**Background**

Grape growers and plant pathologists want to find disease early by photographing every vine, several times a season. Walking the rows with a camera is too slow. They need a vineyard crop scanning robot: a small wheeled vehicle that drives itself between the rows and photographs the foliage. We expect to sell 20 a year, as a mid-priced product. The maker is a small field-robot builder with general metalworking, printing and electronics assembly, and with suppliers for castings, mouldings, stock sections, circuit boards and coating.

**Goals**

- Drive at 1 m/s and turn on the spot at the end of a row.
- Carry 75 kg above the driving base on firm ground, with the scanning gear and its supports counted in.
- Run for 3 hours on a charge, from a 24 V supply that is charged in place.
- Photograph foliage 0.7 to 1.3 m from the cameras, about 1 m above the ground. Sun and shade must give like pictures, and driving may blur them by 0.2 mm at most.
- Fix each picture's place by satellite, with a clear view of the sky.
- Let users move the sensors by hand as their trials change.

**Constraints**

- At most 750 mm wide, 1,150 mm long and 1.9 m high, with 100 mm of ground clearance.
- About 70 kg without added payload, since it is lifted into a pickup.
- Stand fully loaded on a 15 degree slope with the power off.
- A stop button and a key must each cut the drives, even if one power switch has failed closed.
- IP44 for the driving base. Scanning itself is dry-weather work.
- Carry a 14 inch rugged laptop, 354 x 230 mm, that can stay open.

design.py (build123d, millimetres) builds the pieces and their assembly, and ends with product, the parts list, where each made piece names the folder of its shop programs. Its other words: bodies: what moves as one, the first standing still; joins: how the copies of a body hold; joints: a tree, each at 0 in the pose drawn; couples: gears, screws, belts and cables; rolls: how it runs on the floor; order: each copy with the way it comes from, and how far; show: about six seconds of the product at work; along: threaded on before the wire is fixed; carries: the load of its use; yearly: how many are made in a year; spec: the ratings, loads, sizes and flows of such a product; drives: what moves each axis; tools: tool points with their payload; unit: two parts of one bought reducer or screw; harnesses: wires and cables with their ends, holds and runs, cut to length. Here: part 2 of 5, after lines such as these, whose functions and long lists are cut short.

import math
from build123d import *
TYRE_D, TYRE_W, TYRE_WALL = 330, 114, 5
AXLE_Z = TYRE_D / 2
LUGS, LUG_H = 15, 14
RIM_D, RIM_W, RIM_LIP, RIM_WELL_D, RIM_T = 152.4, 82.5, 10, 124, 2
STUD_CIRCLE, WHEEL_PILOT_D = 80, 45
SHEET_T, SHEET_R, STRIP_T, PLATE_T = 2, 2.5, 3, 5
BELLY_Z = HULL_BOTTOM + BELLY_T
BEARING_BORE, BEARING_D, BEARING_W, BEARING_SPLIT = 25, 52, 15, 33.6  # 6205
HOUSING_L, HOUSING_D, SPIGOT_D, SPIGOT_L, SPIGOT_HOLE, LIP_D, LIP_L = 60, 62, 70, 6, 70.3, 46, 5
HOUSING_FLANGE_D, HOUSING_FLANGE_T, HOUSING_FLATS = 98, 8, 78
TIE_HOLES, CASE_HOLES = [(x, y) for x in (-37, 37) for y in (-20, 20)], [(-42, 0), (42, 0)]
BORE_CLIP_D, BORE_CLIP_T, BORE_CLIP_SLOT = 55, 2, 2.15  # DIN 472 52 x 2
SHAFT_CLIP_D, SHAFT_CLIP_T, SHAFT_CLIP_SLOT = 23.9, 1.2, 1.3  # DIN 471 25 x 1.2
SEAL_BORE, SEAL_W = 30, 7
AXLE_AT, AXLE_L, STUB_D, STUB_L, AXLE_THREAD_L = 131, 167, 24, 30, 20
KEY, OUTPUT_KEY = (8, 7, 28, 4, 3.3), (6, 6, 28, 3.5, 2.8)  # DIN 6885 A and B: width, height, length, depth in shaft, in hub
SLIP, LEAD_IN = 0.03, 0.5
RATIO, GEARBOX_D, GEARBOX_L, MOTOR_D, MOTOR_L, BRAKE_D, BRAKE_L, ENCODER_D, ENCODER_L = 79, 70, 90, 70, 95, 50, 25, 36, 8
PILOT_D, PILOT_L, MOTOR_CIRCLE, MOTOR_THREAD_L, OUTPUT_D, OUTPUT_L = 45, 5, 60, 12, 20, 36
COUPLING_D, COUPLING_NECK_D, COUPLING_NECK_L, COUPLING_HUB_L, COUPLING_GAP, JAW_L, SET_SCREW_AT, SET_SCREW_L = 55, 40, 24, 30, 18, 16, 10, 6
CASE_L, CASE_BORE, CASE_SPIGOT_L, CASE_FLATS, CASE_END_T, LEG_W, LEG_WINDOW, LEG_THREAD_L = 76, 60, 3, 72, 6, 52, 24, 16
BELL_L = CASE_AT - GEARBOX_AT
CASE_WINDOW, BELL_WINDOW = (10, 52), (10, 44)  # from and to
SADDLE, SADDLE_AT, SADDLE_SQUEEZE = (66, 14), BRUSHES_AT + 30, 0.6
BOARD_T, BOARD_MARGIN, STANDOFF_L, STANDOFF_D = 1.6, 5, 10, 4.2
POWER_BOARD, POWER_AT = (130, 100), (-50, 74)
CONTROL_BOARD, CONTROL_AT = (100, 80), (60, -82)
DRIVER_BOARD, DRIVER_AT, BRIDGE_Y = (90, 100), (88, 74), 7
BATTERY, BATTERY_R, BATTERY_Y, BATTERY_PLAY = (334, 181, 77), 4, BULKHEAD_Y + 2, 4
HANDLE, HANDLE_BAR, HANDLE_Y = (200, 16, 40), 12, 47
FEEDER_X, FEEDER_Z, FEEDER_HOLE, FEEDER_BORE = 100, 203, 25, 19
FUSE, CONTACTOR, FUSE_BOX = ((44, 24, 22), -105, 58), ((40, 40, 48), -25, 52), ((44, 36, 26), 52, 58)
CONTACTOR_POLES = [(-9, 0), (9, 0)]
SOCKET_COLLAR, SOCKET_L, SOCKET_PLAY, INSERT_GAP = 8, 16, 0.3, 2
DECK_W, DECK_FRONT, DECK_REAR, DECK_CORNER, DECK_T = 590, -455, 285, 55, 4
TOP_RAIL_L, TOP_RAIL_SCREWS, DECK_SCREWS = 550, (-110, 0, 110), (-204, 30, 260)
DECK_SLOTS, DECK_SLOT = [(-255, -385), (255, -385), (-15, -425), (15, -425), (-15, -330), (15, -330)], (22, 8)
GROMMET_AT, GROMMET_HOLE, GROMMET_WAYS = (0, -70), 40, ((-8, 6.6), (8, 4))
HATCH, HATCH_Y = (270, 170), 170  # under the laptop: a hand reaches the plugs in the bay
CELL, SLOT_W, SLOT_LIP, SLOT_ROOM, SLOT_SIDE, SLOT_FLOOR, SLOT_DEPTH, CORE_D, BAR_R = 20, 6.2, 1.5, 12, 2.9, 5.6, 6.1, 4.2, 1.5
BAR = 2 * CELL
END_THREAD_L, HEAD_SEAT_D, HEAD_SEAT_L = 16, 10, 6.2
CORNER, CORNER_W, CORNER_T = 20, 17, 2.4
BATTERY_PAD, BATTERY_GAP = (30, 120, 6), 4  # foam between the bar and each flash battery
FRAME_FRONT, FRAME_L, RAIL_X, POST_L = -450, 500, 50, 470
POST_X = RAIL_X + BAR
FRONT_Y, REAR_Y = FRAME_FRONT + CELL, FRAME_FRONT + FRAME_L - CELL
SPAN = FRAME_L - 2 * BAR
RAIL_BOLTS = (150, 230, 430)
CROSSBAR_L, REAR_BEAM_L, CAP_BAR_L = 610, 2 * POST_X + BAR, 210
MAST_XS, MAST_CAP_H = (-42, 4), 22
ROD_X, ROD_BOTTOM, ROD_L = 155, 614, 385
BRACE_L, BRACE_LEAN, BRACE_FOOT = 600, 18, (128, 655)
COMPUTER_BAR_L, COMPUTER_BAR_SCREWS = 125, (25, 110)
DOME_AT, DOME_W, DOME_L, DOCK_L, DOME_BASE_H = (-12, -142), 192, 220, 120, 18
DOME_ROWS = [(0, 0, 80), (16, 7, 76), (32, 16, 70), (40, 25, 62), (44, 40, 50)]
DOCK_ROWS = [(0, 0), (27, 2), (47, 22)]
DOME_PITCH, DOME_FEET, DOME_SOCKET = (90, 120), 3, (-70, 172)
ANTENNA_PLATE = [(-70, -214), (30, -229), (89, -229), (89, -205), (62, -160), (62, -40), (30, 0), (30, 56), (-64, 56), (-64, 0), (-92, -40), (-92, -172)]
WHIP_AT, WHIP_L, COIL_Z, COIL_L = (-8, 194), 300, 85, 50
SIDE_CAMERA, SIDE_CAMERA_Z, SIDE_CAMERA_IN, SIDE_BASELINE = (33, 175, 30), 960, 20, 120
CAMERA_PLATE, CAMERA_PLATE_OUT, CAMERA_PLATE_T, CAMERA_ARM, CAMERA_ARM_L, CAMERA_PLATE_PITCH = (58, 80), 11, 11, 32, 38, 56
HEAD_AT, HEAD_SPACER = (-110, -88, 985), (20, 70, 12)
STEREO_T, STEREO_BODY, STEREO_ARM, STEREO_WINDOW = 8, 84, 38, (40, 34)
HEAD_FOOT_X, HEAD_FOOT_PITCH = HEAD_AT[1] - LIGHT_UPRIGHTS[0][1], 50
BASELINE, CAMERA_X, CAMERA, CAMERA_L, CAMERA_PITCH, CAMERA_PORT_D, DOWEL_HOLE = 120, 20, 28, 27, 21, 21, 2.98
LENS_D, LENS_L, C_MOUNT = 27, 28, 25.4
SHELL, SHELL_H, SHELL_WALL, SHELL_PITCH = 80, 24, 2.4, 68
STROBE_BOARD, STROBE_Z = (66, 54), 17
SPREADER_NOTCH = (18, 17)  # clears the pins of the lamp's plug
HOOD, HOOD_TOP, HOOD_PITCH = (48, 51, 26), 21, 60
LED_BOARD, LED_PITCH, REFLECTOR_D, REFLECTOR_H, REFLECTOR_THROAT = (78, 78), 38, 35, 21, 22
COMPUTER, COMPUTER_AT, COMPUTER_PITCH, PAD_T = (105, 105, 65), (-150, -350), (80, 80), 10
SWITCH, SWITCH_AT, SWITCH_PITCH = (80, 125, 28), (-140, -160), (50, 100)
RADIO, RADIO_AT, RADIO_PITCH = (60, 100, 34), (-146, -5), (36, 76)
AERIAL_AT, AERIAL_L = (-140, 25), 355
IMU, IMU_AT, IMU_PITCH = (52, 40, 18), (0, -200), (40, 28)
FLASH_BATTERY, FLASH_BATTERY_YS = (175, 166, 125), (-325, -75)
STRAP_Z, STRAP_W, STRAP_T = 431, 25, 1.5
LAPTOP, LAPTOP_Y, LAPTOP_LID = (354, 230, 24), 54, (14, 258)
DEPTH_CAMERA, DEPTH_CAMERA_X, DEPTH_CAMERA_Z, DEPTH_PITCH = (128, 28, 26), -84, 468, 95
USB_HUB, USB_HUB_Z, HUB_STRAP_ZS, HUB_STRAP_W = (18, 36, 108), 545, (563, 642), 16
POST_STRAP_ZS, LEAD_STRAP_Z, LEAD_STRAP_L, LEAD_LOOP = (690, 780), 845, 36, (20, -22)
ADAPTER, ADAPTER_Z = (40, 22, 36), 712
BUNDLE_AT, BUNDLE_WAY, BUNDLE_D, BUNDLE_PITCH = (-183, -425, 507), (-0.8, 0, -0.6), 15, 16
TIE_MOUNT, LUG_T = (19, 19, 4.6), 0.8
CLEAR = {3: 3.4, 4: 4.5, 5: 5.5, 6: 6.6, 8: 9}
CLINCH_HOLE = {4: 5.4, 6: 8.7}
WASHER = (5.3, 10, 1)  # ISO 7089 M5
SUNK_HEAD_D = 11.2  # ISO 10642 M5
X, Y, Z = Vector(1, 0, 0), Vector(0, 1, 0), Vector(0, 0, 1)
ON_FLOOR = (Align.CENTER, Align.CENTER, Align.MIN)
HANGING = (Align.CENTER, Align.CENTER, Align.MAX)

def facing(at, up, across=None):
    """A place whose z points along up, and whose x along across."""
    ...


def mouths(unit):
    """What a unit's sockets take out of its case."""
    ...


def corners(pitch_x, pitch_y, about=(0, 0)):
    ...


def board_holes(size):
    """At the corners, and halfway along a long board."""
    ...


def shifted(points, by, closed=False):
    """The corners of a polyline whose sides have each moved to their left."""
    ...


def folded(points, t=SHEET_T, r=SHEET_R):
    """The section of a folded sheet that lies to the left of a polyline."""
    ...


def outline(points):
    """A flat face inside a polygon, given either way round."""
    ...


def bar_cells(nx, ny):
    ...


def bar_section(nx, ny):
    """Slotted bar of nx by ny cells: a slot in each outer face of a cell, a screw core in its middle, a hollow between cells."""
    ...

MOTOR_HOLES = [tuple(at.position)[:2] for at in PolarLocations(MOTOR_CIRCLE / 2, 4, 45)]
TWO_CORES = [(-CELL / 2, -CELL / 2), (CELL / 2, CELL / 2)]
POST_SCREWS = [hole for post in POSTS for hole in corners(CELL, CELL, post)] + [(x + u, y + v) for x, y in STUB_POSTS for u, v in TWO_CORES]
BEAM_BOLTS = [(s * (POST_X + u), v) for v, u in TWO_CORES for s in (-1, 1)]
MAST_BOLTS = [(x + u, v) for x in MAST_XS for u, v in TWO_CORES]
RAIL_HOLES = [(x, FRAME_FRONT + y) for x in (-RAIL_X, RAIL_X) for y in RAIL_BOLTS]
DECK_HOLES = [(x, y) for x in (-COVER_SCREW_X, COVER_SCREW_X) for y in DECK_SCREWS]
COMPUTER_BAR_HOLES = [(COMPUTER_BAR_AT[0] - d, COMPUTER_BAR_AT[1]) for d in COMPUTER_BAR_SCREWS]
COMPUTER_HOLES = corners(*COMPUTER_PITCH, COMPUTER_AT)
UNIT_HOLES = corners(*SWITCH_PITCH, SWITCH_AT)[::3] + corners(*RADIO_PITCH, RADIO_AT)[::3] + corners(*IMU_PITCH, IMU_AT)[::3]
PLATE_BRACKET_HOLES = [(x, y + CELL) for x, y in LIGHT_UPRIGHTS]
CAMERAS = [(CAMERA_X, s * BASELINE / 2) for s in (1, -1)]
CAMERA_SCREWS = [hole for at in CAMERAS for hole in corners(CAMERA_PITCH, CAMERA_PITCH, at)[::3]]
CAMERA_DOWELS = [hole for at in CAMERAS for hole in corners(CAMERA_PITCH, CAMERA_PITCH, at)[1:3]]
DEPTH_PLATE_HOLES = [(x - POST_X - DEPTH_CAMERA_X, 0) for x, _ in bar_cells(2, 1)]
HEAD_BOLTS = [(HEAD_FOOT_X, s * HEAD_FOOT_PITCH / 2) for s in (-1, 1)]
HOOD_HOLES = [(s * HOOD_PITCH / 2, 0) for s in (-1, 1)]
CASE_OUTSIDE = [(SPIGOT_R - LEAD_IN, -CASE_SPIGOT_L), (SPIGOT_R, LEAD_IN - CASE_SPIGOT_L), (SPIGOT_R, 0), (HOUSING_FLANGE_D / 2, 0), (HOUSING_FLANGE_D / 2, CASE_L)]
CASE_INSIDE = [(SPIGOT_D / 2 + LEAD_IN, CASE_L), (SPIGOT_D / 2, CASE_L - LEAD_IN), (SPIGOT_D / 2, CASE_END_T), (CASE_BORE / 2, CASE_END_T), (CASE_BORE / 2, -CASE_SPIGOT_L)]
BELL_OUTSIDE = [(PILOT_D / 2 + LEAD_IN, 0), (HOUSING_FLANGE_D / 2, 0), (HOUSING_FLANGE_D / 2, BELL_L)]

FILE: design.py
BELL_INSIDE = [(SPIGOT_D / 2 + LEAD_IN, BELL_L), (SPIGOT_D / 2, BELL_L - LEAD_IN), (SPIGOT_D / 2, CASE_END_T), (PILOT_D / 2, CASE_END_T), (PILOT_D / 2, LEAD_IN)]


def legged_cup(profile, window):
    """A turned cup, bore 70 H7, cut away above and below to leave two legs with a window in each."""
    with BuildPart() as cup:
        revolve(Plane.XZ * outline(profile), Axis.Z)
        Box(2 * HOUSING_FLANGE_D, CASE_FLATS, 3 * CASE_L, mode=Mode.INTERSECT)
        with Locations((0, -LEG_W, CASE_END_T), (0, LEG_W, CASE_END_T)):
            Box(2 * HOUSING_FLANGE_D, LEG_W, CASE_L, align=ON_FLOOR, mode=Mode.SUBTRACT)
        with BuildSketch(Plane.YZ):
            with Locations((0, sum(window) / 2)):
                SlotOverall(window[1] - window[0], LEG_WINDOW, rotation=90)
        extrude(amount=HOUSING_FLANGE_D, both=True, mode=Mode.SUBTRACT)
    return cup.part


def make_pulley_case():
    cup = legged_cup(CASE_OUTSIDE + CASE_INSIDE, CASE_WINDOW)
    with BuildPart() as case:
        add(cup)
        with Locations(*TIE_HOLES):
            Hole(CLEAR[6] / 2)
        with Locations(*[(x, y, CASE_L) for x, y in CASE_HOLES]):
            Hole(6 / 2, LEG_THREAD_L)
            Hole(5 / 2, LEG_THREAD_L + 3)
    return case.part


def make_motor_bell():
    cup = legged_cup(BELL_OUTSIDE + BELL_INSIDE, BELL_WINDOW)
    with BuildPart() as bell:
        add(cup)
        with Locations(*MOTOR_HOLES):
            Hole(CLEAR[5] / 2)
        with Locations(*[(x, y, BELL_L) for x, y in TIE_HOLES]):
            Hole(6 / 2, LEG_THREAD_L)
            Hole(5 / 2, LEG_THREAD_L + 3)
    return bell.part


def make_motor_saddle():
    """Rubber cradle under the motor's tail."""
    with BuildPart() as saddle:
        with BuildSketch():
            Rectangle(*SADDLE, align=(Align.CENTER, Align.MIN))
            with Locations((0, AXLE_Z - BELLY_Z + SADDLE_SQUEEZE)):
                Circle(MOTOR_D / 2, mode=Mode.SUBTRACT)
        extrude(amount=PAD_T)
    return saddle.part


def make_gearbox():
    """Ring-gear case: its face lies on z = 0, the output points to +z."""
    with BuildPart() as case:
        Cylinder(GEARBOX_D / 2, GEARBOX_L, align=HANGING)
        Cylinder((PILOT_D - SLIP) / 2, PILOT_L, align=ON_FLOOR)
        chamfer(case.edges().sort_by(Axis.Z)[-1], LEAD_IN)
        with Locations((0, 0, -25)):
            Cylinder(GEARBOX_D / 2 - 5, GEARBOX_L - 33, align=HANGING, mode=Mode.SUBTRACT)
        Hole(OUTPUT_D / 2 + 0.03)
        with Locations(*MOTOR_HOLES):
            Hole(5 / 2, MOTOR_THREAD_L)
    return case.part


def make_gearbox_output():
    """Keyed output shaft with the three planet carriers."""
    with BuildPart() as output:
        with Locations((0, 0, OUTPUT_L)):
            Cylinder(OUTPUT_D / 2, OUTPUT_L + 26, align=HANGING)
        chamfer(output.edges().sort_by(Axis.Z)[-1], LEAD_IN)
        with Locations((OUTPUT_D / 2 - OUTPUT_KEY[3], 0, OUTPUT_L - COUPLING_HUB_L / 2)):
            Box(*OUTPUT_KEY[:3], align=(Align.MIN, Align.CENTER, Align.CENTER))
        for stage in range(3):
            with Locations((0, 0, -25.1 - 18.9 * stage)):
                Cylinder(25, 6, align=HANGING)
                with PolarLocations(17, 3):
                    Cylinder(12, 18.9, align=HANGING)
    return output.part


def make_motor_stator():
    with BuildPart() as stator:
        Cylinder(MOTOR_D / 2, MOTOR_L, align=HANGING)
        fillet(stator.edges().sort_by(Axis.Z)[0], 2)
        with Locations((0, 0, -10)):
            Cylinder(23, MOTOR_L - 20, align=HANGING, mode=Mode.SUBTRACT)
        Hole(4.03)
    return stator.part


def make_motor_armature():
    with BuildPart() as armature:
        with Locations((0, 0, 20)):
            Cylinder(4, MOTOR_L + 19, align=HANGING)
        Cylinder(3, MOTOR_L + BRAKE_L + 4, align=HANGING)  # tail for brake and encoder
        with Locations((0, 0, -10.1)):
            Cylinder(22.5, MOTOR_L - 36, align=HANGING)
            Cylinder(11, MOTOR_L - 20.2, align=HANGING)  # commutator
    return armature.part


def make_brake():
    """Springs close it whenever its coil is without current."""
    with BuildPart() as brake:
        Cylinder(BRAKE_D / 2, BRAKE_L, align=HANGING)
        chamfer(brake.edges().sort_by(Axis.Z)[0], 1)
        Hole(3.1)
    return brake.part


def make_encoder():
    with BuildPart() as encoder:
        Cylinder(ENCODER_D / 2, ENCODER_L, align=HANGING)
        fillet(encoder.edges().sort_by(Axis.Z)[0], 2)
        Hole(3.5, 5)
    return encoder.part


def jaws(turn):
    """Four of a jaw coupling's eight claws."""
    claw = outline([(0, 0), (COUPLING_D, -12), (COUPLING_D, 12)])
    with BuildSketch() as claws:
        with PolarLocations(0, 4, turn):
            add(claw)
        Circle(COUPLING_D / 4, mode=Mode.SUBTRACT)
        Circle(COUPLING_D / 2 - 0.5, mode=Mode.INTERSECT)
    return claws.sketch


def coupling_hub(bore, key, turn):
    """A set screw bears on its key."""
    with BuildPart() as hub:
        Cylinder(COUPLING_NECK_D / 2, COUPLING_NECK_L, align=ON_FLOOR)
        with Locations((0, 0, COUPLING_NECK_L)):
            Cylinder(COUPLING_D / 2, COUPLING_HUB_L - COUPLING_NECK_L, align=ON_FLOOR)
        extrude(Plane.XY.offset(COUPLING_HUB_L) * jaws(turn), amount=JAW_L, dir=Z)
        with Locations(Rot(180, 0, 0)):
            CounterSinkHole(bore / 2, bore / 2 + 0.2, counter_sink_angle=90)
        Box(bore / 2 + key[4], key[0], COUPLING_HUB_L, align=(Align.MIN, Align.CENTER, Align.MIN), mode=Mode.SUBTRACT)
        with Locations(facing((COUPLING_NECK_D / 2, 0, SET_SCREW_AT), X)):
            Hole(5 / 2, COUPLING_NECK_D / 2)
    return hub.part


def make_motor_coupling_hub():
    return coupling_hub(OUTPUT_D, OUTPUT_KEY, 0)


def make_axle_coupling_hub():
    return coupling_hub(STUB_D, KEY, 45)


def make_coupling_spider():
    with BuildPart() as spider:
        Cylinder(COUPLING_D / 2 - 1, COUPLING_GAP, align=ON_FLOOR)
        for turn in (0, 45):
            extrude(jaws(turn), amount=COUPLING_GAP, dir=Z, mode=Mode.SUBTRACT)
        Hole(COUPLING_D / 5)
    return spider.part


def make_tyre():
    """Hollow carcass with two rows of chevron lugs, half a pitch apart."""
    bead, crown, w = RIM_D / 2, TYRE_D / 2 - LUG_H, TYRE_W / 2
    wall = [(bead + RIM_LIP + 1, RIM_W / 2), (100, w - 6), (118, w - 2), (138, w - 7), (crown - 3, w - 26)]
    with BuildSketch(Plane.XZ) as carcass:
        with BuildLine():
            outer = wall + [(crown, 0)] + [(r, -z) for r, z in wall[::-1]]
            inner = shifted(outer, [-TYRE_WALL] * len(outer))
            Spline(*outer)
            Spline(*inner)
            for k in (0, -1):
                Polyline(outer[k], (bead, outer[k][1]), (bead, inner[k][1] * 0.9), inner[k])
        make_face()
    with BuildPart() as lug:
        with BuildSketch(Plane.XZ.rotated((0, 0, -45))):
            with BuildLine():
                tread = ThreePointArc((TYRE_D / 2, -8), (TYRE_D / 2 - 1, 20), (TYRE_D / 2 - 7, w))
                Polyline(tread @ 1, (130, w), (122, w - 4), (136, w - 8.5), (crown - 5, w - 26), (crown - 2.5, 10), (crown - 2.5, -8), tread @ 0)
            make_face()
        revolve(axis=Axis.Z, revolution_arc=90)
        for radius, half in ((110, 14), (TYRE_D / 2 + 1, 6)):
            with BuildSketch(Plane.YZ.offset(radius)):
                with BuildLine():
                    flanks = [ThreePointArc((-48 + s * 1.4, -5), (-17 + s * 1.2, 26), (s, w + 1)) for s in (-half, half)]
                    for end in (0, 1):
                        Line(flanks[0] @ end, flanks[1] @ end)
                make_face()
        loft(mode=Mode.INTERSECT)
    with BuildPart() as tyre:
        revolve(carcass.sketch, Axis.Z)
        with PolarLocations(0, LUGS, 6):
            add(lug.part)
        with PolarLocations(0, LUGS, 6 + 180 / LUGS):
            add(lug.part.mirror(Plane.XY))
    return tyre.part


def make_rim():
    """Two pressed halves, welded back to back."""
    seat, w = RIM_D / 2, RIM_W / 2
    half = [(WHEEL_PILOT_D / 2, 0), (RIM_WELL_D / 2, 0), (RIM_WELL_D / 2, 16), (seat, 28), (seat, w), (seat + RIM_LIP - 2, w), (seat + RIM_LIP + 1, w + 5)]
    with BuildPart() as rim:
        revolve(Plane.XZ * outline(half + shifted(half, [RIM_T] * len(half))[::-1]), Axis.Z)
        mirror(about=Plane.XY)
        with PolarLocations(STUD_CIRCLE / 2, 4, 45):
            Hole(CLEAR[8] / 2)
        with Locations(facing((67.5, 0, 22), (-0.6, 0, 0.8))):
            Cylinder(4, 28, align=ON_FLOOR)  # valve
    return rim.part


def make_shaft_seal():
    r, h, w = SEAL_BORE / 2, (BEARING_D - SEAL_BORE) / 2, SEAL_W
    ring = [(0.93, 0), (1, 0.1), (1, 0.9), (0.93, 1), (0.76, 1), (0.72, 0.95), (0.72, 0.28)]
    lips = [(0.3, 0.28), (0.25, 0.42), (0.4, 0.6), (0.36, 0.88), (0.23, 0.95), (0, 0.72), (0.2, 0.28), (0.2, 0.2), (0, 0.1), (0, 0.04), (0.22, 0)]
    with BuildPart() as seal:
        revolve(Plane.XZ * outline([(r + a * h, b * w) for a, b in ring] + [(r + a * w, b * w) for a, b in lips]), Axis.Z)
    return seal.part


def make_bore_circlip():
    r = BORE_CLIP_D / 2
    with BuildPart() as clip:
        with BuildSketch():
            Circle(r)
            with Locations((0, -0.9)):
                Circle(r - 3.8, mode=Mode.SUBTRACT)
            with PolarLocations(r - 3.6, 2, 254, 64):
                Circle(3)
                Circle(1.25, mode=Mode.SUBTRACT)
            Rectangle(7.6, 2 * r, align=(Align.CENTER, Align.MAX), mode=Mode.SUBTRACT)
        extrude(amount=BORE_CLIP_T)
    return clip.part


def make_shaft_circlip():
    r = SHAFT_CLIP_D / 2
    with BuildPart() as clip:
        with BuildSketch():
            with Locations((0, 0.6)):
                Circle(r + 2.4)
            with PolarLocations(r + 2.3, 2, 253, 68):
                Circle(2.2)
                Circle(1, mode=Mode.SUBTRACT)
            Circle(r, mode=Mode.SUBTRACT)
            Rectangle(4.2, 2 * r, align=(Align.CENTER, Align.MAX), mode=Mode.SUBTRACT)
        extrude(amount=SHAFT_CLIP_T)
    return clip.part


def make_key(size):
    with BuildPart() as key:
        with BuildSketch():
            SlotOverall(size[2], size[0])
        extrude(amount=size[1])
        chamfer(key.edges().group_by(Axis.Z)[0] + key.edges().group_by(Axis.Z)[-1], 0.3)
    return key.part


# ---------------------------------------------------------------- electrics of the base


def bare_board(size):
    with BuildPart() as board:
        with BuildSketch():
            Rectangle(*size)
            with Locations(*board_holes(size)):
                Circle(3.2 / 2, mode=Mode.SUBTRACT)
        extrude(amount=BOARD_T)
    return board.part


def make_power_board():
    return bare_board(POWER_BOARD)


def make_controller_board():
    return bare_board(CONTROL_BOARD)


def make_driver_board():
    return bare_board(DRIVER_BOARD)


def make_pad(size):
    with BuildPart() as pad:
        Box(*size, align=ON_FLOOR)
    return pad.part


def make_traction_battery():
    """Forty 32700 cells lying in two layers, with a bar handle for both hands."""
    wide, deep, high = HANDLE
    with BuildPart() as handle:
        with BuildSketch(Plane.XZ):
            RectangleRounded(wide, 2 * high, 2 * HANDLE_BAR)
            RectangleRounded(wide - 2 * HANDLE_BAR, 2 * (high - HANDLE_BAR), HANDLE_BAR, mode=Mode.SUBTRACT)
        extrude(amount=deep / 2, both=True)
        fillet(handle.edges().group_by(Axis.Y)[0] + handle.edges().group_by(Axis.Y)[-1], BATTERY_R)
        split(bisect_by=Plane.XY)
    with BuildPart() as battery:
        Box(*BATTERY, align=ON_FLOOR)
        fillet(battery.edges(), BATTERY_R)
        with Locations((0, HANDLE_Y, BATTERY[2])):
            add(handle.part)
        add(mouths("Traction battery"), mode=Mode.SUBTRACT)
    return battery.part


def make_pack_strap():
    """Round the traction battery and its tray, with the buckle toward the door."""
    _, deep, high = BATTERY
    loop = band([(0, -SHEET_T), (deep, -SHEET_T), (deep, high), (0, high)], STRAP_W, r=BATTERY_R)
    with BuildPart() as strap:
        add(loop)
        with Locations((deep - 34, high + 1, STRAP_W / 2)):
            Box(44, 12, STRAP_W + 7, align=(Align.CENTER, Align.MIN, Align.CENTER))  # cam buckle
        chamfer(strap.edges().group_by(Axis.Y)[-1], 4)
    return strap.part


def screw_foot(pitch):
    with BuildPart() as foot:
        with BuildSketch():
            SlotOverall(pitch + 14, 14)
            with GridLocations(pitch, 0, 2, 1):
                Circle(CLEAR[4] / 2, mode=Mode.SUBTRACT)
        extrude(amount=SHEET_T)
    return foot.part


def fuse_holder(size, _, pitch):
    foot = screw_foot(pitch)
    with BuildPart() as holder:
        add(foot)
        Box(*size, align=ON_FLOOR)
        fillet(holder.edges().group_by(Axis.Z)[-1], 3)
    return holder.part


def make_main_fuse():
    return fuse_holder(*FUSE)


def make_fuse_box():
    return fuse_holder(*FUSE_BOX)


def make_contactor():
    (d, _, high), _, pitch = CONTACTOR
    foot = screw_foot(pitch)
    with BuildPart() as contactor:
        add(foot)
        Cylinder(d / 2, high, align=ON_FLOOR)
        chamfer(contactor.edges().sort_by(Axis.Z)[-1], 3)
        with Locations((0, 0, high)):
            Box(2, d - 8, 6, align=ON_FLOOR)  # wall between the poles
            with Locations(*CONTACTOR_POLES):
                Hole(5 / 2, 9)
    return contactor.part


def make_feeder_grommet():
    with BuildPart() as grommet:
        with Locations((0, 0, -1), (0, 0, SHEET_T + 1)):
            Cylinder(FEEDER_HOLE / 2 + 2, 2)
        fillet(grommet.edges().filter_by(GeomType.CIRCLE), 0.6)
        Cylinder(FEEDER_HOLE / 2, SHEET_T, align=ON_FLOOR)
        Hole(FEEDER_BORE / 2)
    return grommet.part


def switch_body(collar_d, collar_h, barrel_d, barrel_l, pocket_d, pocket_l):
    """Collar on the panel's front at z = 0, threaded barrel behind it."""
    with BuildPart() as body:
        Cylinder(collar_d / 2, collar_h, align=ON_FLOOR)
        chamfer(body.edges().sort_by(Axis.Z)[-1], 0.8)
        Cylinder(barrel_d / 2, barrel_l, align=HANGING)
        with Locations((0, 0, collar_h)):
            Hole(pocket_d / 2, pocket_l)
    return body.part


def round_socket(collar_d, barrel_d, mouth_d, mouth_l):
    """The plug's sleeve seals round the insert that holds the contacts."""
    shell = switch_body(collar_d, SOCKET_COLLAR, barrel_d, SOCKET_L, mouth_d, mouth_l)
    with BuildPart() as socket:
        add(shell)
        with Locations((0, 0, SOCKET_COLLAR)):
            Cylinder(mouth_d / 2 - INSERT_GAP, mouth_l, align=HANGING)
    return socket.part


def make_power_socket():
    return round_socket(25, 20, 17, 10)  # M17


def make_serial_socket():
    return round_socket(20, 16, 12, 9)  # M12 A, IEC 61076-2-101


def make_charge_socket():
    return switch_body(29, SOCKET_COLLAR, 22, SOCKET_L, 18, 14)  # XLR 3, IEC 61076-2-103


def make_charge_cap():
    with BuildPart() as cap:
        Cylinder(14, 3, align=ON_FLOOR)
        fillet(cap.edges().sort_by(Axis.Z)[-1], 2)
        Cylinder(18.4 / 2, 6, align=HANGING)
        Cylinder(15.4 / 2, 6, align=HANGING, mode=Mode.SUBTRACT)  # a thin skirt, squeezed into the socket's mouth
    return cap.part


def make_stop_body():
    return switch_body(29.5, 11, 22, 13, 18.2, 9)


def make_stop_head():
    with BuildPart() as head:
        with Locations((0, 0, 20)):
            Cylinder(20, 19, align=ON_FLOOR)
        fillet(head.edges().sort_by(Axis.Z)[-1], 9.5)
        with Locations((0, 0, 7)):
            Cylinder(9, 14, align=ON_FLOOR)
    return head.part


def make_contact_block():
    with BuildPart() as block:
        with Locations((0, 0, -13)):
            Box(29.5, 29.5, 6, align=HANGING)
            Box(38, 10, 32, align=HANGING)
        with Locations(*[(x, 0, -45) for x in (-14, -5, 5, 14)]):
            Hole(3.2, 1.5)  # terminal screws of two contacts; the middle pair is linked
    return block.part


def make_key_switch_body():
    return switch_body(30, 9, 22, 13, 19.2, 7)


def make_key_lock():
    with BuildPart() as lock:
        with Locations((0, 0, 2)):
            Cylinder(9.5, 8.5, align=ON_FLOOR)
            Box(2, 8, 22, align=ON_FLOOR)
        with BuildSketch(Plane.YZ):
            with Locations((0, 32)):
                RectangleRounded(24, 20, 7)
            with Locations((0, 37)):
                Circle(2.5, mode=Mode.SUBTRACT)
        extrude(amount=1, both=True)
    return lock.part


def make_power_switch_body():
    return switch_body(22, 2, 19, 30, 14.7, 7.5)


def make_power_button():
    with BuildPart() as button:
        with Locations((0, 0, -3)):
            Cylinder(14.5 / 2, 5.3, align=ON_FLOOR)
    return button.part


def make_status_lamp():
    with BuildPart() as lamp:
        Cylinder(6, 4, align=ON_FLOOR)
        fillet(lamp.edges().sort_by(Axis.Z)[-1], 3)
        Cylinder(4, 20, align=HANGING)
    return lamp.part


# ---------------------------------------------------------------- deck and frame


def make_deck():
    with BuildPart() as deck:
        with BuildSketch() as plan:
            with Locations((0, DECK_FRONT)):
                Rectangle(DECK_W, DECK_REAR - DECK_FRONT, align=(Align.CENTER, Align.MIN))
            chamfer(plan.vertices().group_by(Axis.Y)[0], DECK_CORNER)
            fillet(plan.vertices(), 4)
            with Locations(*POST_SCREWS, *RAIL_HOLES, *DECK_HOLES, *COMPUTER_BAR_HOLES):
                Circle(CLEAR[5] / 2, mode=Mode.SUBTRACT)
            with Locations(*COMPUTER_HOLES, *UNIT_HOLES):
                Circle(CLEAR[4] / 2, mode=Mode.SUBTRACT)
            with Locations(*DECK_SLOTS):
                SlotOverall(*DECK_SLOT, mode=Mode.SUBTRACT)
            with Locations(GROMMET_AT):
                Circle(GROMMET_HOLE / 2, mode=Mode.SUBTRACT)
            with Locations((0, HATCH_Y)):
                RectangleRounded(*HATCH, 20, mode=Mode.SUBTRACT)
        extrude(amount=DECK_T)
    return deck.part


def slotted_bar(nx, ny, length, bolts=(), tapped=(), tapped_ends=(0, 1)):
    """Along z from 0. bolts: x, z and counterbored side of cross holes along y; tapped: the cores that are tapped M5."""
    with BuildPart() as bar:
        extrude(bar_section(nx, ny), amount=length, dir=Z)
        for x, z, side in bolts:
            with Locations(facing((x, 0, z), Y)):
                Hole(CLEAR[5] / 2, BAR)
            if side:
                with Locations(facing((x, side * ny * CELL / 2, z), Y)):
                    Hole(HEAD_SEAT_D / 2, HEAD_SEAT_L)
        if tapped:
            with Locations(*[(x, y, end * length) for end in tapped_ends for x, y in tapped]):
                Hole(5 / 2, END_THREAD_L)
    return bar.part


def cross_holes(length, bolts, side=1):
    """Upright holes in a bar that lies across the robot; the heads bear on its core."""
    return [(y, length / 2 + x, side) for x, y in bolts]


TOP_RAIL = dict(nx=1, ny=1, length=TOP_RAIL_L)
FOOT_RAIL = dict(nx=2, ny=2, length=FRAME_L, bolts=[(0, z, 0) for z in RAIL_BOLTS])
POST = dict(nx=2, ny=2, length=POST_L, tapped=bar_cells(2, 2))
STUB_POST = dict(nx=2, ny=2, length=FLASH_BATTERY[2] + BATTERY_GAP, tapped=TWO_CORES, tapped_ends=(0,))
CROSSBAR = dict(nx=2, ny=2, length=CROSSBAR_L, bolts=cross_holes(CROSSBAR_L, BEAM_BOLTS))
REAR_BEAM = dict(nx=2, ny=2, length=REAR_BEAM_L, bolts=cross_holes(REAR_BEAM_L, BEAM_BOLTS) + cross_holes(REAR_BEAM_L, MAST_BOLTS, -1))
CAP_BAR = dict(nx=1, ny=1, length=CAP_BAR_L, bolts=cross_holes(CAP_BAR_L, [(x, 0) for x, _ in BEAM_BOLTS[:2]]))
MAST_UPRIGHT = dict(nx=2, ny=2, length=SPAN - MAST_CAP_H, tapped=TWO_CORES)
LIGHT_BAR = dict(nx=1, ny=1, length=SPAN)
CAMERA_ROD = dict(nx=1, ny=1, length=ROD_L)
BRACE = dict(nx=1, ny=1, length=BRACE_L)
BATTERY_BAR = dict(nx=2, ny=1, length=SPAN)
COMPUTER_BAR = dict(nx=1, ny=1, length=COMPUTER_BAR_L)


def make_top_rail():
    return slotted_bar(**TOP_RAIL)


def make_foot_rail():
    return slotted_bar(**FOOT_RAIL)


def make_post():
    return slotted_bar(**POST)


def make_stub_post():
    return slotted_bar(**STUB_POST)


def make_crossbar():
    return slotted_bar(**CROSSBAR)


def make_rear_beam():
    return slotted_bar(**REAR_BEAM)


def make_cap_bar():
    return slotted_bar(**CAP_BAR)


def make_mast_upright():
    return slotted_bar(**MAST_UPRIGHT)


def make_light_bar():
    return slotted_bar(**LIGHT_BAR)


def make_camera_rod():
    return slotted_bar(**CAMERA_ROD)


def make_brace():
    return slotted_bar(**BRACE)


def make_battery_bar():
    return slotted_bar(**BATTERY_BAR)


def make_computer_bar():
    return slotted_bar(**COMPUTER_BAR)


def make_corner_bracket():
    """Die-cast gusset: its legs lie along x and z."""
    with BuildPart() as bracket:
        extrude(Plane.XZ * outline([(0, 0), (CORNER, 0), (CORNER, CORNER_T), (CORNER_T, CORNER), (0, CORNER)]), amount=CORNER_W / 2, both=True)
        with Locations((CORNER_T, 0, CORNER_T)):
            Box(CORNER, CORNER_W - 4, CORNER, align=(Align.MIN, Align.CENTER, Align.MIN), mode=Mode.SUBTRACT)
        with Locations(Pos(CELL / 2, 0, 0), facing((0, 0, CELL / 2), X)):
            Hole(CLEAR[5] / 2, CORNER_T)
    return bracket.part


def make_angle_bracket():
    """Extruded angle with four holes in each leg; its legs lie along x and z."""
    with BuildPart() as bracket:
        extrude(Plane.XZ * outline([(0, 0), (BAR, 0), (BAR, STRIP_T), (STRIP_T, STRIP_T), (STRIP_T, BAR), (0, BAR)]), amount=BAR / 2, both=True)
        for u, y in corners(CELL, CELL, (CELL, 0)):
            with Locations(Pos(u, y, 0), facing((0, y, u), X)):
                Hole(CLEAR[5] / 2, STRIP_T)
    return bracket.part


def make_joining_plate():
    with BuildPart() as plate:
        with BuildSketch():
            RectangleRounded(BAR, BAR, 2)
            with Locations(*bar_cells(2, 2)):
                Circle(CLEAR[5] / 2, mode=Mode.SUBTRACT)
        extrude(amount=STRIP_T)
    return plate.part


def make_mast_cap():
    with BuildPart() as cap:
        with BuildSketch():
            RectangleRounded(BAR, BAR, BAR_R)
            with Locations(*TWO_CORES):
                Circle(CLEAR[5] / 2 + 0.15, mode=Mode.SUBTRACT)
        extrude(amount=MAST_CAP_H)
    return cap.part


def make_antenna_plate():
    with BuildPart() as plate:
        with BuildSketch() as plan:
            Polygon(*ANTENNA_PLATE, align=None)
            fillet(plan.vertices(), 6)
            with Locations(DOME_AT):
                RectangleRounded(DOME_PITCH[0] + 10, DOME_PITCH[1] - 30, 12, mode=Mode.SUBTRACT)
            with Locations(*corners(*DOME_PITCH, DOME_AT), *[(x, REAR_Y + y) for x, y in MAST_BOLTS]):
                Circle(CLEAR[5] / 2, mode=Mode.SUBTRACT)
            with Locations(*PLATE_BRACKET_HOLES):
                Circle(5 / 2, mode=Mode.SUBTRACT)
        extrude(amount=PLATE_T)
    return plate.part


def make_computer_pad():
    with BuildPart() as pad:
        with BuildSketch():
            RectangleRounded(*COMPUTER[:2], 6)
            RectangleRounded(COMPUTER[0] / 2, COMPUTER[1] / 2, 6, mode=Mode.SUBTRACT)
            with Locations(*corners(*COMPUTER_PITCH)):
                Circle(PAD_T / 2 - 1, mode=Mode.SUBTRACT)
        extrude(amount=PAD_T)
    return pad.part


def make_grommet():
    # It opens along a slit to take both cables, and is drawn shut
    with BuildPart() as grommet:
        with Locations((0, 0, 1.1), (0, 0, -DECK_T - 1.1)):
            Cylinder(GROMMET_HOLE / 2 + 2, 2.2)
        fillet(grommet.edges().filter_by(GeomType.CIRCLE), 0.8)
        Cylinder(GROMMET_HOLE / 2, DECK_T, align=HANGING)
        for x, d in GROMMET_WAYS:
            with Locations((x, 0)):
                Hole(d / 2)
    return grommet.part


# ---------------------------------------------------------------- antennas


def dome_plan(inset, nose_r, rear):
    """Round at the front, square at the rear."""
    with BuildSketch() as plan:
        with Locations((0, inset - DOME_L / 2)):
            Rectangle(DOME_W - 2 * inset, rear + DOME_L / 2 - inset, align=(Align.CENTER, Align.MIN))
        fillet(plan.vertices().group_by(Axis.Y)[0], nose_r)
        fillet(plan.vertices().group_by(Axis.Y)[-1], 8)
    return plan.sketch


def make_receiver_base():
    with BuildPart() as base:
        loft([Pos(0, 0, z) * dome_plan(inset, DOME_ROWS[0][2] - inset, DOME_L / 2 + DOCK_L - inset) for z, inset in ((DOME_FEET, 6), (DOME_BASE_H, 1))])
        with Locations(DOME_SOCKET):
            Cylinder(10, 8)
            Hole(8 / 2, 3)  # M12 socket
        with Locations(*corners(*DOME_PITCH)):
            Cylinder(10, DOME_FEET + 1, align=ON_FLOOR)
            Hole(5 / 2, 9)
    return base.part


def make_radome():
    with BuildPart() as dome:
        loft([Pos(0, 0, z) * dome_plan(inset, nose_r, DOME_L / 2) for z, inset, nose_r in DOME_ROWS])
    return dome.part


def make_dock_cover():
    with BuildPart() as cover:
        for z, inset in DOCK_ROWS:
            with BuildSketch(Plane.XY.offset(z)):
                with Locations((0, DOME_L / 2)):
                    RectangleRounded(DOME_W - 2 * inset, DOCK_L - inset / 2, 8, align=(Align.CENTER, Align.MIN))
        loft(ruled=True)
        with Locations((*WHIP_AT, DOCK_ROWS[-1][0])):
            Hole(6 / 2, 9)
    return cover.part


def make_whip_aerial():
    top = COIL_Z + COIL_L
    side = [(3, -8), (3, 0), (13, 0), (13, 4), (5, 14), (1.5, 20), (1.5, COIL_Z - 16), (4, COIL_Z - 8), (4, COIL_Z), (5.5, COIL_Z), (5.5, top), (3, top + 3), (3, top + 14),
            (1.25, top + 18), (1.25, WHIP_L - 8), (3, WHIP_L - 7), (3, WHIP_L - 1), (2, WHIP_L)]
    with BuildPart() as whip:
        revolve(Plane.XZ * outline([(0, -8), *side, (0, WHIP_L)]), Axis.Z)
    return whip.part


def make_radio_aerial():
    side = [(3, -6), (3, 0), (7, 0), (7, 40), (6, 42), (6, 150), (6.5, 152), (6.5, 185), (5.5, 188), (3.5, AERIAL_L - 2), (2, AERIAL_L)]
    with BuildPart() as aerial:
        revolve(Plane.XZ * outline([(0, -6), *side, (0, AERIAL_L)]), Axis.Z)
    return aerial.part


# ---------------------------------------------------------------- cameras


def make_camera_mount():
    """Plate on the rod at z = 0; the arm stands toward -x, the robot's middle."""
    with BuildPart() as mount:
        with BuildSketch():
            with Locations((CAMERA_PLATE_OUT, 0)):
                RectangleRounded(*CAMERA_PLATE, 12)
        extrude(amount=CAMERA_PLATE_T)
        fillet(mount.edges().group_by(Axis.Z)[-1], 2)
        with BuildSketch():
            with Locations((-SIDE_CAMERA_IN + 6, 0)):
                RectangleRounded(CAMERA_ARM + 12, CAMERA_ARM, 8)
        extrude(amount=CAMERA_ARM_L)
        with BuildSketch(Plane.XY.offset(CAMERA_PLATE_T)):
            with Locations((22, -25), (22, 25)):
                RectangleRounded(18, 18, 3)
        extrude(amount=-2, mode=Mode.SUBTRACT)
        with Locations((22, -25), (22, 25)):
            Hole(2)
        with Locations((22, 0)):
            Hole(8)
        with GridLocations(0, CAMERA_PLATE_PITCH, 1, 2):
            Hole(CLEAR[5] / 2 + 0.15)
        with Locations((-SIDE_CAMERA_IN, 0)):
            Hole(3.5)
    return mount.part


def make_side_camera():
    """Tripod face on z = 0; both lenses look along +x."""
    deep, long, high = SIDE_CAMERA
    with BuildPart() as camera:
        Box(deep, long, high, align=ON_FLOOR)
        fillet(camera.edges().filter_by(Axis.X), 7)
        chamfer(camera.edges().group_by(Axis.X)[0] + camera.edges().group_by(Axis.X)[-1], 1.5)
        with Locations(*[facing((deep / 2, s * SIDE_BASELINE / 2, high / 2), X) for s in (-1, 1)]):
            CounterSinkHole(6, 10, 4, 120)
        Hole(6.35 / 2, 7)
    return camera.part


def make_foil_wrap():
    """Screening foil round the camera's waist and the arm."""
    deep, _, high = SIDE_CAMERA
    with BuildPart() as foil:
        extrude(Plane.XZ * folded([(-deep / 2, 0), (-deep / 2, high), (deep / 2, high), (deep / 2, 12), (CAMERA_ARM / 2 + 12, 1), (CAMERA_ARM / 2 + 12, -20)], 0.4, 0.5), amount=17, both=True)
    return foil.part

def make_depth_camera_plate():
    with BuildPart() as plate:
        with BuildSketch():
            SlotOverall(DEPTH_PITCH + 22, DEPTH_CAMERA[1] - 4)
            with GridLocations(DEPTH_PITCH, 0, 2, 1):
                Circle(PLATE_T / 2, mode=Mode.SUBTRACT)
        extrude(amount=PLATE_T)
        with Locations(*[(x, y, PLATE_T) for x, y in DEPTH_PLATE_HOLES]):
            CounterSinkHole(CLEAR[5] / 2, SUNK_HEAD_D / 2, counter_sink_angle=90)
    return plate.part


def make_depth_camera():
    long, high, deep = DEPTH_CAMERA
    with BuildPart() as camera:
        with BuildSketch():
            SlotOverall(long, high)
        extrude(amount=deep)
        fillet(camera.edges().group_by(Axis.Z)[-1], 1.5)
        with BuildSketch(Plane.XY.offset(deep)):
            SlotOverall(long - 6, high - 6)
        extrude(amount=-2, mode=Mode.SUBTRACT)
        with GridLocations(DEPTH_PITCH, 0, 2, 1):
            Hole(4 / 2, 7)
        add(mouths("Depth camera"), mode=Mode.SUBTRACT)
    return camera.part


def make_depth_camera_glass():
    with BuildPart() as glass:
        with BuildSketch():
            SlotOverall(DEPTH_CAMERA[0] - 6, DEPTH_CAMERA[1] - 6)
        extrude(amount=-2)
        with Locations(*[(x, 0) for x in (-DEPTH_PITCH / 2, -12, 18, DEPTH_PITCH / 2)]):
            Hole(5, 0.6)
    return glass.part


def make_stereo_bar():
    """Both cameras and the flash sit on z = 0."""
    with BuildPart() as bar:
        with BuildSketch() as plan:
            with Locations((-STEREO_BODY / 2, 0)):
                Rectangle(STEREO_BODY / 2 + HEAD_FOOT_X + CELL / 2, STEREO_BODY, align=(Align.MIN, Align.CENTER))
            with Locations((CAMERA_X, 0)):
                Rectangle(STEREO_ARM, BASELINE + CAMERA + 4)
            fillet(plan.vertices(), 7)
            RectangleRounded(*STEREO_WINDOW, 7, mode=Mode.SUBTRACT)
        extrude(amount=-STEREO_T)
        for holes, d in ((CAMERAS, CAMERA_PORT_D), (CAMERA_SCREWS, CLEAR[3]), (CAMERA_DOWELS, DOWEL_HOLE), (corners(SHELL_PITCH, SHELL_PITCH) + HOOD_HOLES, 3), (HEAD_BOLTS, CLEAR[5])):
            with Locations(*holes):
                Hole(d / 2)
    return bar.part


def make_head_spacer():
    with BuildPart() as spacer:
        Box(*HEAD_SPACER, align=HANGING)
        with GridLocations(0, HEAD_FOOT_PITCH, 1, 2):
            Hole(CLEAR[5] / 2)
    return spacer.part


def make_vision_camera():
    with BuildPart() as camera:
        Box(CAMERA, CAMERA, CAMERA_L, align=ON_FLOOR)
        chamfer(camera.edges().filter_by(Axis.Z), 1)
        with Locations((0, 0, CAMERA_L)):
            Hole(C_MOUNT / 2, 6)  # C-mount, 1 inch x 32
        with Locations(*corners(CAMERA_PITCH, CAMERA_PITCH)[::3]):
            Hole(3 / 2, 6)
        with Locations(*corners(CAMERA_PITCH, CAMERA_PITCH)[1:3]):
            Hole(3.05 / 2, 5)
        add(mouths("Vision camera"), mode=Mode.SUBTRACT)
    return camera.part


def make_lens():
    with BuildPart() as lens:
        Cylinder(LENS_D / 2 - 1, LENS_L, align=ON_FLOOR)
        with Locations(*[(0, 0, z) for z in (0, 11, LENS_L - 6)]):
            Cylinder(LENS_D / 2, 6, align=ON_FLOOR)  # iris, focus and window rings
        Cylinder(C_MOUNT / 2, 4, align=HANGING)
        with Locations((0, 0, LENS_L)):
            CounterBoreHole(8, 11.5, 2, 8)
    return lens.part


def make_lens_window():
    with BuildPart() as window:
        Cylinder(11.5, 1.5, align=ON_FLOOR)
    return window.part


def make_flash_shell():
    """Open toward the stereo bar at z = 0; the strobe board hangs on four bosses."""
    with BuildPart() as shell:
        with BuildSketch():
            RectangleRounded(SHELL, SHELL, 3)
        extrude(amount=SHELL_H)
        with BuildSketch():
            Rectangle(SHELL - 2 * SHELL_WALL, SHELL - 2 * SHELL_WALL)
            with Locations(*corners(SHELL, SHELL)):
                RectangleRounded(21, 21, 4, mode=Mode.SUBTRACT)
        extrude(amount=SHELL_H - SHELL_WALL, mode=Mode.SUBTRACT)
        with Locations(*[(x, y, STROBE_Z) for x, y in board_holes(STROBE_BOARD)]):
            Cylinder(3.5, SHELL_H - STROBE_Z, align=ON_FLOOR)
            Hole(1.7 / 2, 5.6)
        with Locations(*corners(SHELL_PITCH, SHELL_PITCH)):
            Hole(CLEAR[3] / 2 + 0.1)
    return shell.part


def make_flash_hood():
    """Keeps the rain out of the stereo bar's window; the leads leave it downward."""
    wide, high, deep = HOOD
    from_top = (Align.CENTER, Align.MAX, Align.MAX)
    with BuildPart() as hood:
        with Locations((0, HOOD_TOP)):
            Box(*HOOD, align=from_top)
            fillet(hood.edges().filter_by(Axis.Y).group_by(Axis.Z)[0], 3)
            Box(HOOD_PITCH + 10, high, SHELL_WALL, align=from_top)
        with Locations((0, HOOD_TOP - SHELL_WALL)):
            Box(wide - 2 * SHELL_WALL, high, deep - SHELL_WALL, align=from_top, mode=Mode.SUBTRACT)
        with Locations(*HOOD_HOLES):
            Hole(CLEAR[3] / 2 + 0.1)
    return hood.part


def make_heat_spreader():
    with BuildPart() as spreader:
        with BuildSketch():
            RectangleRounded(SHELL, SHELL, 3)
            with Locations(*corners(SHELL_PITCH, SHELL_PITCH)):
                Circle(CLEAR[3] / 2, mode=Mode.SUBTRACT)
            with Locations((-SHELL / 2, 0)):
                RectangleRounded(2 * SPREADER_NOTCH[0], SPREADER_NOTCH[1], 2, mode=Mode.SUBTRACT)
        extrude(amount=STRIP_T)
    return spreader.part


def make_strobe_board():
    return bare_board(STROBE_BOARD)


def make_led_board():
    return bare_board(LED_BOARD)


def make_reflector():
    r, throat = REFLECTOR_D / 2, REFLECTOR_THROAT / 2
    with BuildPart() as reflector:
        revolve(Plane.XZ * outline([(throat, 0), (throat + 1, 0), (throat + 1, 1.5), (r, 9), (r, REFLECTOR_H), (r - 1, REFLECTOR_H), (r - 1, REFLECTOR_H - 2), (r - 2, REFLECTOR_H - 2), (throat, 4)]), Axis.Z)
    return reflector.part


def make_reflector_lens():
    with BuildPart() as lens:
        Cylinder(REFLECTOR_D / 2 - 1, 3, align=ON_FLOOR)
        fillet(lens.edges().sort_by(Axis.Z)[-1], 0.9)
    return lens.part


# ---------------------------------------------------------------- bought units on deck and frame


def make_computer():
    with BuildPart() as computer:
        Box(*COMPUTER, align=ON_FLOOR)
        fillet(computer.edges().filter_by(Axis.Z), 5)
        chamfer(computer.edges().group_by(Axis.Z)[-1], 2)
        with BuildSketch(Plane.XY.offset(22)):  # seam above the carrier board
            Rectangle(COMPUTER[0] + 2, COMPUTER[1] + 2)
            RectangleRounded(COMPUTER[0] - 6, COMPUTER[1] - 6, 3, mode=Mode.SUBTRACT)
        extrude(amount=3, mode=Mode.SUBTRACT)
        with Locations((COMPUTER[0] / 2, 0, 44)):
            with GridLocations(0, 8, 1, 10):
                Box(6, 4, 28, mode=Mode.SUBTRACT)  # cooling fins
        with Locations(*corners(*COMPUTER_PITCH)):
            Hole(4 / 2, 8)
        add(mouths("Computer"), mode=Mode.SUBTRACT)
    return computer.part


def boxed_unit(size, pitch, sockets=(), aerial=None):
    """A small case, screwed from below at two corners."""
    with BuildPart() as unit:
        Box(*size, align=ON_FLOOR)
        fillet(unit.edges().filter_by(Axis.Z), 3)
        chamfer(unit.edges().group_by(Axis.Z)[-1], 1)
        with Locations(*corners(*pitch)[::3]):
            Hole(4 / 2, 8)
        for socket in sockets:
            add(socket, mode=Mode.SUBTRACT)
        if aerial:
            with Locations((*aerial, size[2])):
                Hole(6 / 2, 7)
    return unit.part


def make_network_switch():
    return boxed_unit(SWITCH, SWITCH_PITCH, mouths("Network switch"))


def make_socket_cap():
    with BuildPart() as cap:
        Cylinder(15 / 2, 5, align=ON_FLOOR)
        chamfer(cap.edges().sort_by(Axis.Z)[-1], 1)
        Cylinder(12 / 2, 6, align=HANGING)
        Cylinder(9 / 2, 6, align=HANGING, mode=Mode.SUBTRACT)
    return cap.part


def make_radio():
    return boxed_unit(RADIO, RADIO_PITCH, mouths("Radio"), (AERIAL_AT[0] - RADIO_AT[0], AERIAL_AT[1] - RADIO_AT[1]))


def make_inertial_unit():
    return boxed_unit(IMU, IMU_PITCH)


def make_usb_hub():
    with BuildPart() as hub:
        Box(*USB_HUB, align=ON_FLOOR)
        fillet(hub.edges(), 2)
        add(mouths("USB hub"), mode=Mode.SUBTRACT)
    return hub.part


def make_serial_adapter():
    """Its lug lies against the post at x = 0."""
    with BuildPart() as adapter:
        Box(*ADAPTER, align=(Align.MIN, Align.CENTER, Align.MIN))
        fillet(adapter.edges().group_by(Axis.X)[-1], 3)
        Box(STRIP_T, 16, 16, align=(Align.MIN, Align.CENTER, Align.MAX))
        with Locations(facing((0, 0, -9), X)):
            Hole(CLEAR[5] / 2, STRIP_T)
        add(mouths("Serial adapter"), mode=Mode.SUBTRACT)
    return adapter.part


TERMINALS = [(65, -55), (65, 55)]


def make_flash_battery():
    wide, long, high = FLASH_BATTERY
    with BuildPart() as battery:
        Box(wide - 1, long - 1, high, align=ON_FLOOR)
        with Locations((0, 0, high)):
            Box(wide, long, 18, align=HANGING)  # lid
        fillet(battery.edges().filter_by(Axis.Z), 4)
        with Locations(*[(x, y, high) for x, y in TERMINALS]):
            Cylinder(7, 2, align=ON_FLOOR)
            Hole(5 / 2, 8)
    return battery.part


def band(points, wide, t=STRAP_T, r=BAR_R):
    """A strap drawn tight round the corners given."""
    with BuildSketch() as inside:
        add(outline(points))
        fillet(inside.vertices(), r)
    with BuildPart() as strap:
        with BuildSketch():
            add(inside.sketch)
            offset(amount=t)
            add(inside.sketch, mode=Mode.SUBTRACT)
        extrude(amount=wide)
    return strap.part


def make_battery_strap():
    left, post, right = POST_X - CELL, POST_X + CELL, POST_X - CELL + FLASH_BATTERY[0] - 0.5
    front, rear = FLASH_BATTERY_YS[0] - FLASH_BATTERY[1] / 2 + 1, FLASH_BATTERY_YS[1] + FLASH_BATTERY[1] / 2 - 1
    loop = band([(left, FRAME_FRONT), (post, FRAME_FRONT), (right, front), (right, rear), (post, FRAME_FRONT + FRAME_L), (left, FRAME_FRONT + FRAME_L)], STRAP_W)
    with BuildPart() as strap:
        add(loop)
        with Locations((right + 1, front + 35, STRAP_W / 2)):
            Box(18, 44, STRAP_W + 7, align=(Align.MIN, Align.CENTER, Align.CENTER))  # cam buckle
        chamfer(strap.edges().group_by(Axis.X)[-1], 6)
    return strap.part


def make_hub_strap():
    out, half = -CELL - USB_HUB[0], USB_HUB[1] / 2
    return band([(out, -half), (-CELL, -CELL), (CELL, -CELL), (CELL, CELL), (-CELL, CELL), (out, half)], HUB_STRAP_W)


def make_post_strap():
    """Round the left rear post and the leads that climb it."""
    return band([(-CELL, -CELL), (-14, -CELL - 13), (-2, -CELL - 13), (CELL - 2, -CELL - 7), (CELL + 9, -14), (CELL + 9, -6), (CELL, CELL), (-CELL, CELL)], HUB_STRAP_W)


def make_lead_strap():
    """Stuck to crossbar and post at y = 0; its end is wound round the right camera's lead."""
    with BuildPart() as strap:
        Box(HUB_STRAP_W, STRAP_T, LEAD_STRAP_L + 4, align=(Align.CENTER, Align.MAX, Align.MIN))
        with BuildSketch(Plane.XY.offset(LEAD_STRAP_L)):
            add(outline([(0, 0), LEAD_LOOP, (LEAD_LOOP[0] - 2, LEAD_LOOP[1]), (-2, 0)]))
            with Locations(LEAD_LOOP):
                Circle(BUNDLE_D / 2 + 2)
                Circle(BUNDLE_D / 2, mode=Mode.SUBTRACT)
        extrude(amount=HUB_STRAP_W)
    return strap.part


def make_long_tie():
    """A cable tie round the left post, its tail left long."""
    loop = band([(-CELL, -CELL), (CELL, -CELL), (CELL, CELL), (-CELL, CELL)], 4.8)
    with BuildPart() as tie:
        add(loop)
        with Locations((CELL - 4, -CELL - 3.5, 2.4)):
            Box(8, 6, 8)
        with BuildSketch(Plane.XZ.offset(CELL + 4)):
            with BuildLine(mode=Mode.PRIVATE):
                tail = ThreePointArc((CELL - 4, 2.4), (130, -14), (232, -68))
            SlotArc(tail, 4)
        extrude(amount=STRAP_T)
    return tie.part


def make_bundle_strap():
    """Wound in a figure of eight round both camera leads."""
    with BuildPart() as strap:
        with BuildSketch():
            SlotCenterToCenter(BUNDLE_PITCH, BUNDLE_D + 8, rotation=90)
            with GridLocations(0, BUNDLE_PITCH, 1, 2):
                Circle(BUNDLE_D / 2, mode=Mode.SUBTRACT)
        extrude(amount=11, both=True)
    return strap.part


def make_tie_mount():
    with BuildPart() as mount:
        Box(*TIE_MOUNT[:2], 1.6, align=ON_FLOOR)
        Box(9, 9, TIE_MOUNT[2], align=ON_FLOOR)
        with Locations((0, 0, 1.6)):
            Box(5, 9, 1.8, align=ON_FLOOR, mode=Mode.SUBTRACT)
    return mount.part


def make_laptop():
    """Rugged laptop with its lid upright at y = 0; the keyboard lies toward +y."""
    (wide, deep, high), (lid_t, lid_h) = LAPTOP, LAPTOP_LID
    with BuildPart() as laptop:
        Box(wide, deep, high, align=(Align.CENTER, Align.MIN, Align.MIN))
        fillet(laptop.edges(), 4)
        with BuildSketch(Plane.XZ) as lid:
            with Locations((0, high + 2)):
                Rectangle(wide, lid_h - high - 2, align=(Align.CENTER, Align.MIN))
            chamfer(lid.vertices(), 12)
            with Locations((-wide / 3, high), (wide / 3, high)):
                Rectangle(40, 16)  # hinges
        extrude(amount=-lid_t)
        with Locations((0, lid_t, (lid_h + high) / 2)):
            Box(wide - 40, 3, lid_h - high - 50, mode=Mode.SUBTRACT)  # screen
        with Locations((-wide / 2 + 45, 0, (lid_h + high) / 2), (wide / 2 - 45, 0, (lid_h + high) / 2)):
            Box(14, 3, lid_h - high - 30, mode=Mode.SUBTRACT)  # flutes in the lid
        with Locations((0, 90, high)):
            Box(wide - 60, 110, 3, mode=Mode.SUBTRACT)  # keyboard
        with Locations((0, 188, high)):
            Box(100, 56, 2, mode=Mode.SUBTRACT)  # touch pad
    return laptop.part


# ---------------------------------------------------------------- standard parts

BUTTON_HEADS = {3: (5.7, 1.65, 2), 4: (7.6, 2.2, 2.5), 5: (9.5, 2.75, 3), 6: (10.5, 3.3, 4), 6.35: (11.1, 3.35, 4)}
HEXAGONS = {5: (8, 4.7), 8: (13, 5.3), 10: (16, 6.4)}


def make_button_screw(d, length):  # ISO 7380
    head, high, key = BUTTON_HEADS[d]
    with BuildPart() as screw:
        with BuildSketch(Plane.XZ):
            with BuildLine():
                rest = Polyline((0.62 * key, high), (0, high), (0, -length), (0.4 * d, -length), (d / 2, 0.1 * d - length), (d / 2, 0), (head / 2, 0), (head / 2, 0.15 * high))
                RadiusArc(rest @ 0, rest @ 1, 0.62 * head)
            make_face()
        revolve(axis=Axis.Z)
        with BuildSketch(Plane.XY.offset(high)):
            RegularPolygon(key / 2, 6, major_radius=False)
        extrude(amount=-0.7 * high, mode=Mode.SUBTRACT)
    return screw.part


def make_cap_screw(d, length, head, key):  # ISO 4762
    with BuildPart() as screw:
        Cylinder(head / 2, d, align=ON_FLOOR)
        Cylinder(d / 2, length, align=HANGING)
        with BuildSketch(Plane.XY.offset(d)):
            RegularPolygon(key / 2, 6, major_radius=False)
        extrude(amount=-0.55 * d, mode=Mode.SUBTRACT)
    return screw.part


def make_thumb_screw():  # DIN 464 M4 x 10
    with BuildPart() as screw:
        revolve(Plane.XZ * outline([(0, -10), (2, -10), (2, 0), (4, 0), (4, 6), (8, 6), (8, 9), (7.5, 9.5), (0, 9.5)]), Axis.Z)
    return screw.part


def make_tapping_screw():  # 2.2 x 6.5
    with BuildPart() as screw:
        revolve(Plane.XZ * outline([(0, -6.5), (0.3, -6.5), (1.1, -4.7), (1.1, 0), (2.1, 0), (2.1, 1.1), (1.4, 1.8), (0, 1.8)]), Axis.Z)
    return screw.part


def make_lock_nut():  # ISO 7040 M5
    with BuildPart() as nut:
        add(make_nut(5, *HEXAGONS[5]))
        Cylinder(3.5, 6.2, align=ON_FLOOR)
        Hole(5 / 2)
    return nut.part


def make_sunk_screw(d, length, head, key):  # ISO 10642; with head = d, ISO 4026
    with BuildPart() as screw:
        Cylinder(d / 2, length, align=HANGING)
        if head > d:
            Cone(d / 2, head / 2, (head - d) / 2, align=HANGING)
        with BuildSketch():
            RegularPolygon(key / 2, 6, major_radius=False)
        extrude(amount=-d / 2, mode=Mode.SUBTRACT)
    return screw.part


def make_hex_bolt(d, length):  # ISO 4017
    with BuildPart() as bolt:
        with BuildSketch():
            RegularPolygon(HEXAGONS[d][0] / 2, 6, major_radius=False)
        extrude(amount=HEXAGONS[d][1])
        Cylinder(d / 2, length, align=HANGING)
    return bolt.part


def make_nut(d, flats, high):
    with BuildPart() as nut:
        with BuildSketch():
            RegularPolygon(flats / 2, 6, major_radius=False)
            Circle(d / 2, mode=Mode.SUBTRACT)
        extrude(amount=high)
    return nut.part


def make_ring(bore, outside, high, edge=0):
    """Washers, standoffs and bearing rings."""
    with BuildPart() as ring:
        Cylinder(outside / 2, high, align=ON_FLOOR)
        Hole(bore / 2)
        if edge:
            chamfer(ring.edges().filter_by(GeomType.CIRCLE), edge)
    return ring.part


def make_dowel(d, length):  # ISO 2338
    with BuildPart() as pin:
        Cylinder(d / 2, length, align=ON_FLOOR)
        chamfer(pin.edges().filter_by(GeomType.CIRCLE), 0.3)
    return pin.part


def make_clinch_nut(d, body, high):
    with BuildPart() as nut:
        Cylinder(body / 2, high, align=ON_FLOOR)
        Cylinder(CLINCH_HOLE[d] / 2, 0.9, align=HANGING)
        Hole(d / 2)
    return nut.part


def make_slot_nut():
    """Hammer nut, turned and tight: its shoulders lie on z = 0, the slot runs along x."""
    with BuildPart() as nut:
        extrude(Plane.YZ * outline([(-5, 0), (-5, -2.1), (-4, -3.1), (4, -3.1), (5, -2.1), (5, 0)]), amount=2.9, both=True)
        for long, high, mode in ((10, -3.1, Mode.INTERSECT), (5.8, 1.3, Mode.ADD)):
            with BuildSketch() as plan:
                Rectangle(5.8, long)
                fillet([v for v in plan.vertices() if v.X * v.Y > 0], 2.6)
            extrude(amount=high, mode=mode)
        Hole(5 / 2)
    return nut.part


# ---------------------------------------------------------------- places of the copies, in the order of assembly

AT, STEPS, JOINS, BODIES = {}, [], [], {"chassis": []}


def up(place):
    return Plane(place).z_dir


def stand(name, place, body=None):
    """Notes a copy's place and body, and gives its name."""
    AT.setdefault(name, []).append(place)
    copy = f"{name}-{len(AT[name])}"
    if body:
        BODIES.setdefault(body, []).append(copy)
    return copy


def step(copies, way=None, travel=30, **how):
    STEPS.append({"put": copies, **({"from": list(way.normalized()), "travel": travel} if way is not None else {}), **how})


def put(name, place, way=None, travel=30, body=None, join=(), **how):
    """Fits one copy; it comes down its own z unless another way is given."""
    copy = stand(name, place, body)
    step([copy], None if "in_place" in how or "path" in how else up(place) if way is None else way, travel, **how)
    JOINS.extend([copy, other, join[0]] for other in join[1:])
    return copy


def put_all(name, places, travel=25, body=None, join=(), back=False, then=()):
    """Fits a set of like fasteners that stand side by side; then: their further moves, from inside outward."""
    copies, way = [stand(name, place, body) for place in places], up(places[0]) * (-1 if back else 1)
    if then:
        step(copies, path=[list(move) for move in (way * travel, *then)])
    else:
        step(copies, way, travel)
    JOINS.extend([copy, other, join[0]] for copy in copies for other in join[1:])


def spots(place, holes, z=0.0, under=False):
    return [place * Pos(x, y, z) * Rot(180 * under, 0, 0) for x, y in holes]


def built_aside(name, first, way=None, travel=30, **how):
    """The steps from first on make a group, which then goes in as one."""
    STEPS[first:] = [{"group": name, "steps": STEPS[first:]}]
    step(["@" + name], way, travel, **how)


def slot_nuts(places):
    """Each place lies on a bar's face, with x along the slot."""
    for place in places:
        put("Slot nut", place * Pos(0, 0, -SLOT_LIP), travel=7, turn={"at": list(place.position), "axis": list(up(place)), "angle": 90})


def gusset(corner, a, b, slot_a, slot_b, name="Corner bracket"):
    """A bracket whose legs run along a and b, over slots that run along slot_a (None: a tapped hole) and slot_b."""
    seats = [facing(Vector(corner) + a * CELL / 2, b, slot_a), facing(Vector(corner) + b * CELL / 2, a, slot_b)]
    slot_nuts(seats[slot_a is None:])
    put(name, facing(corner, b, a), a + b, 15)
    for seat in seats:
        put("Screw M5x8", seat * Pos(0, 0, CORNER_T), travel=10)


def through_deck(places):
    """Screws into slot nuts; the washers keep their tips off the slot's floor."""
    put_all("Washer M5", places)
    put_all("Screw M5x10", [place * Pos(0, 0, WASHER[2]) for place in places])
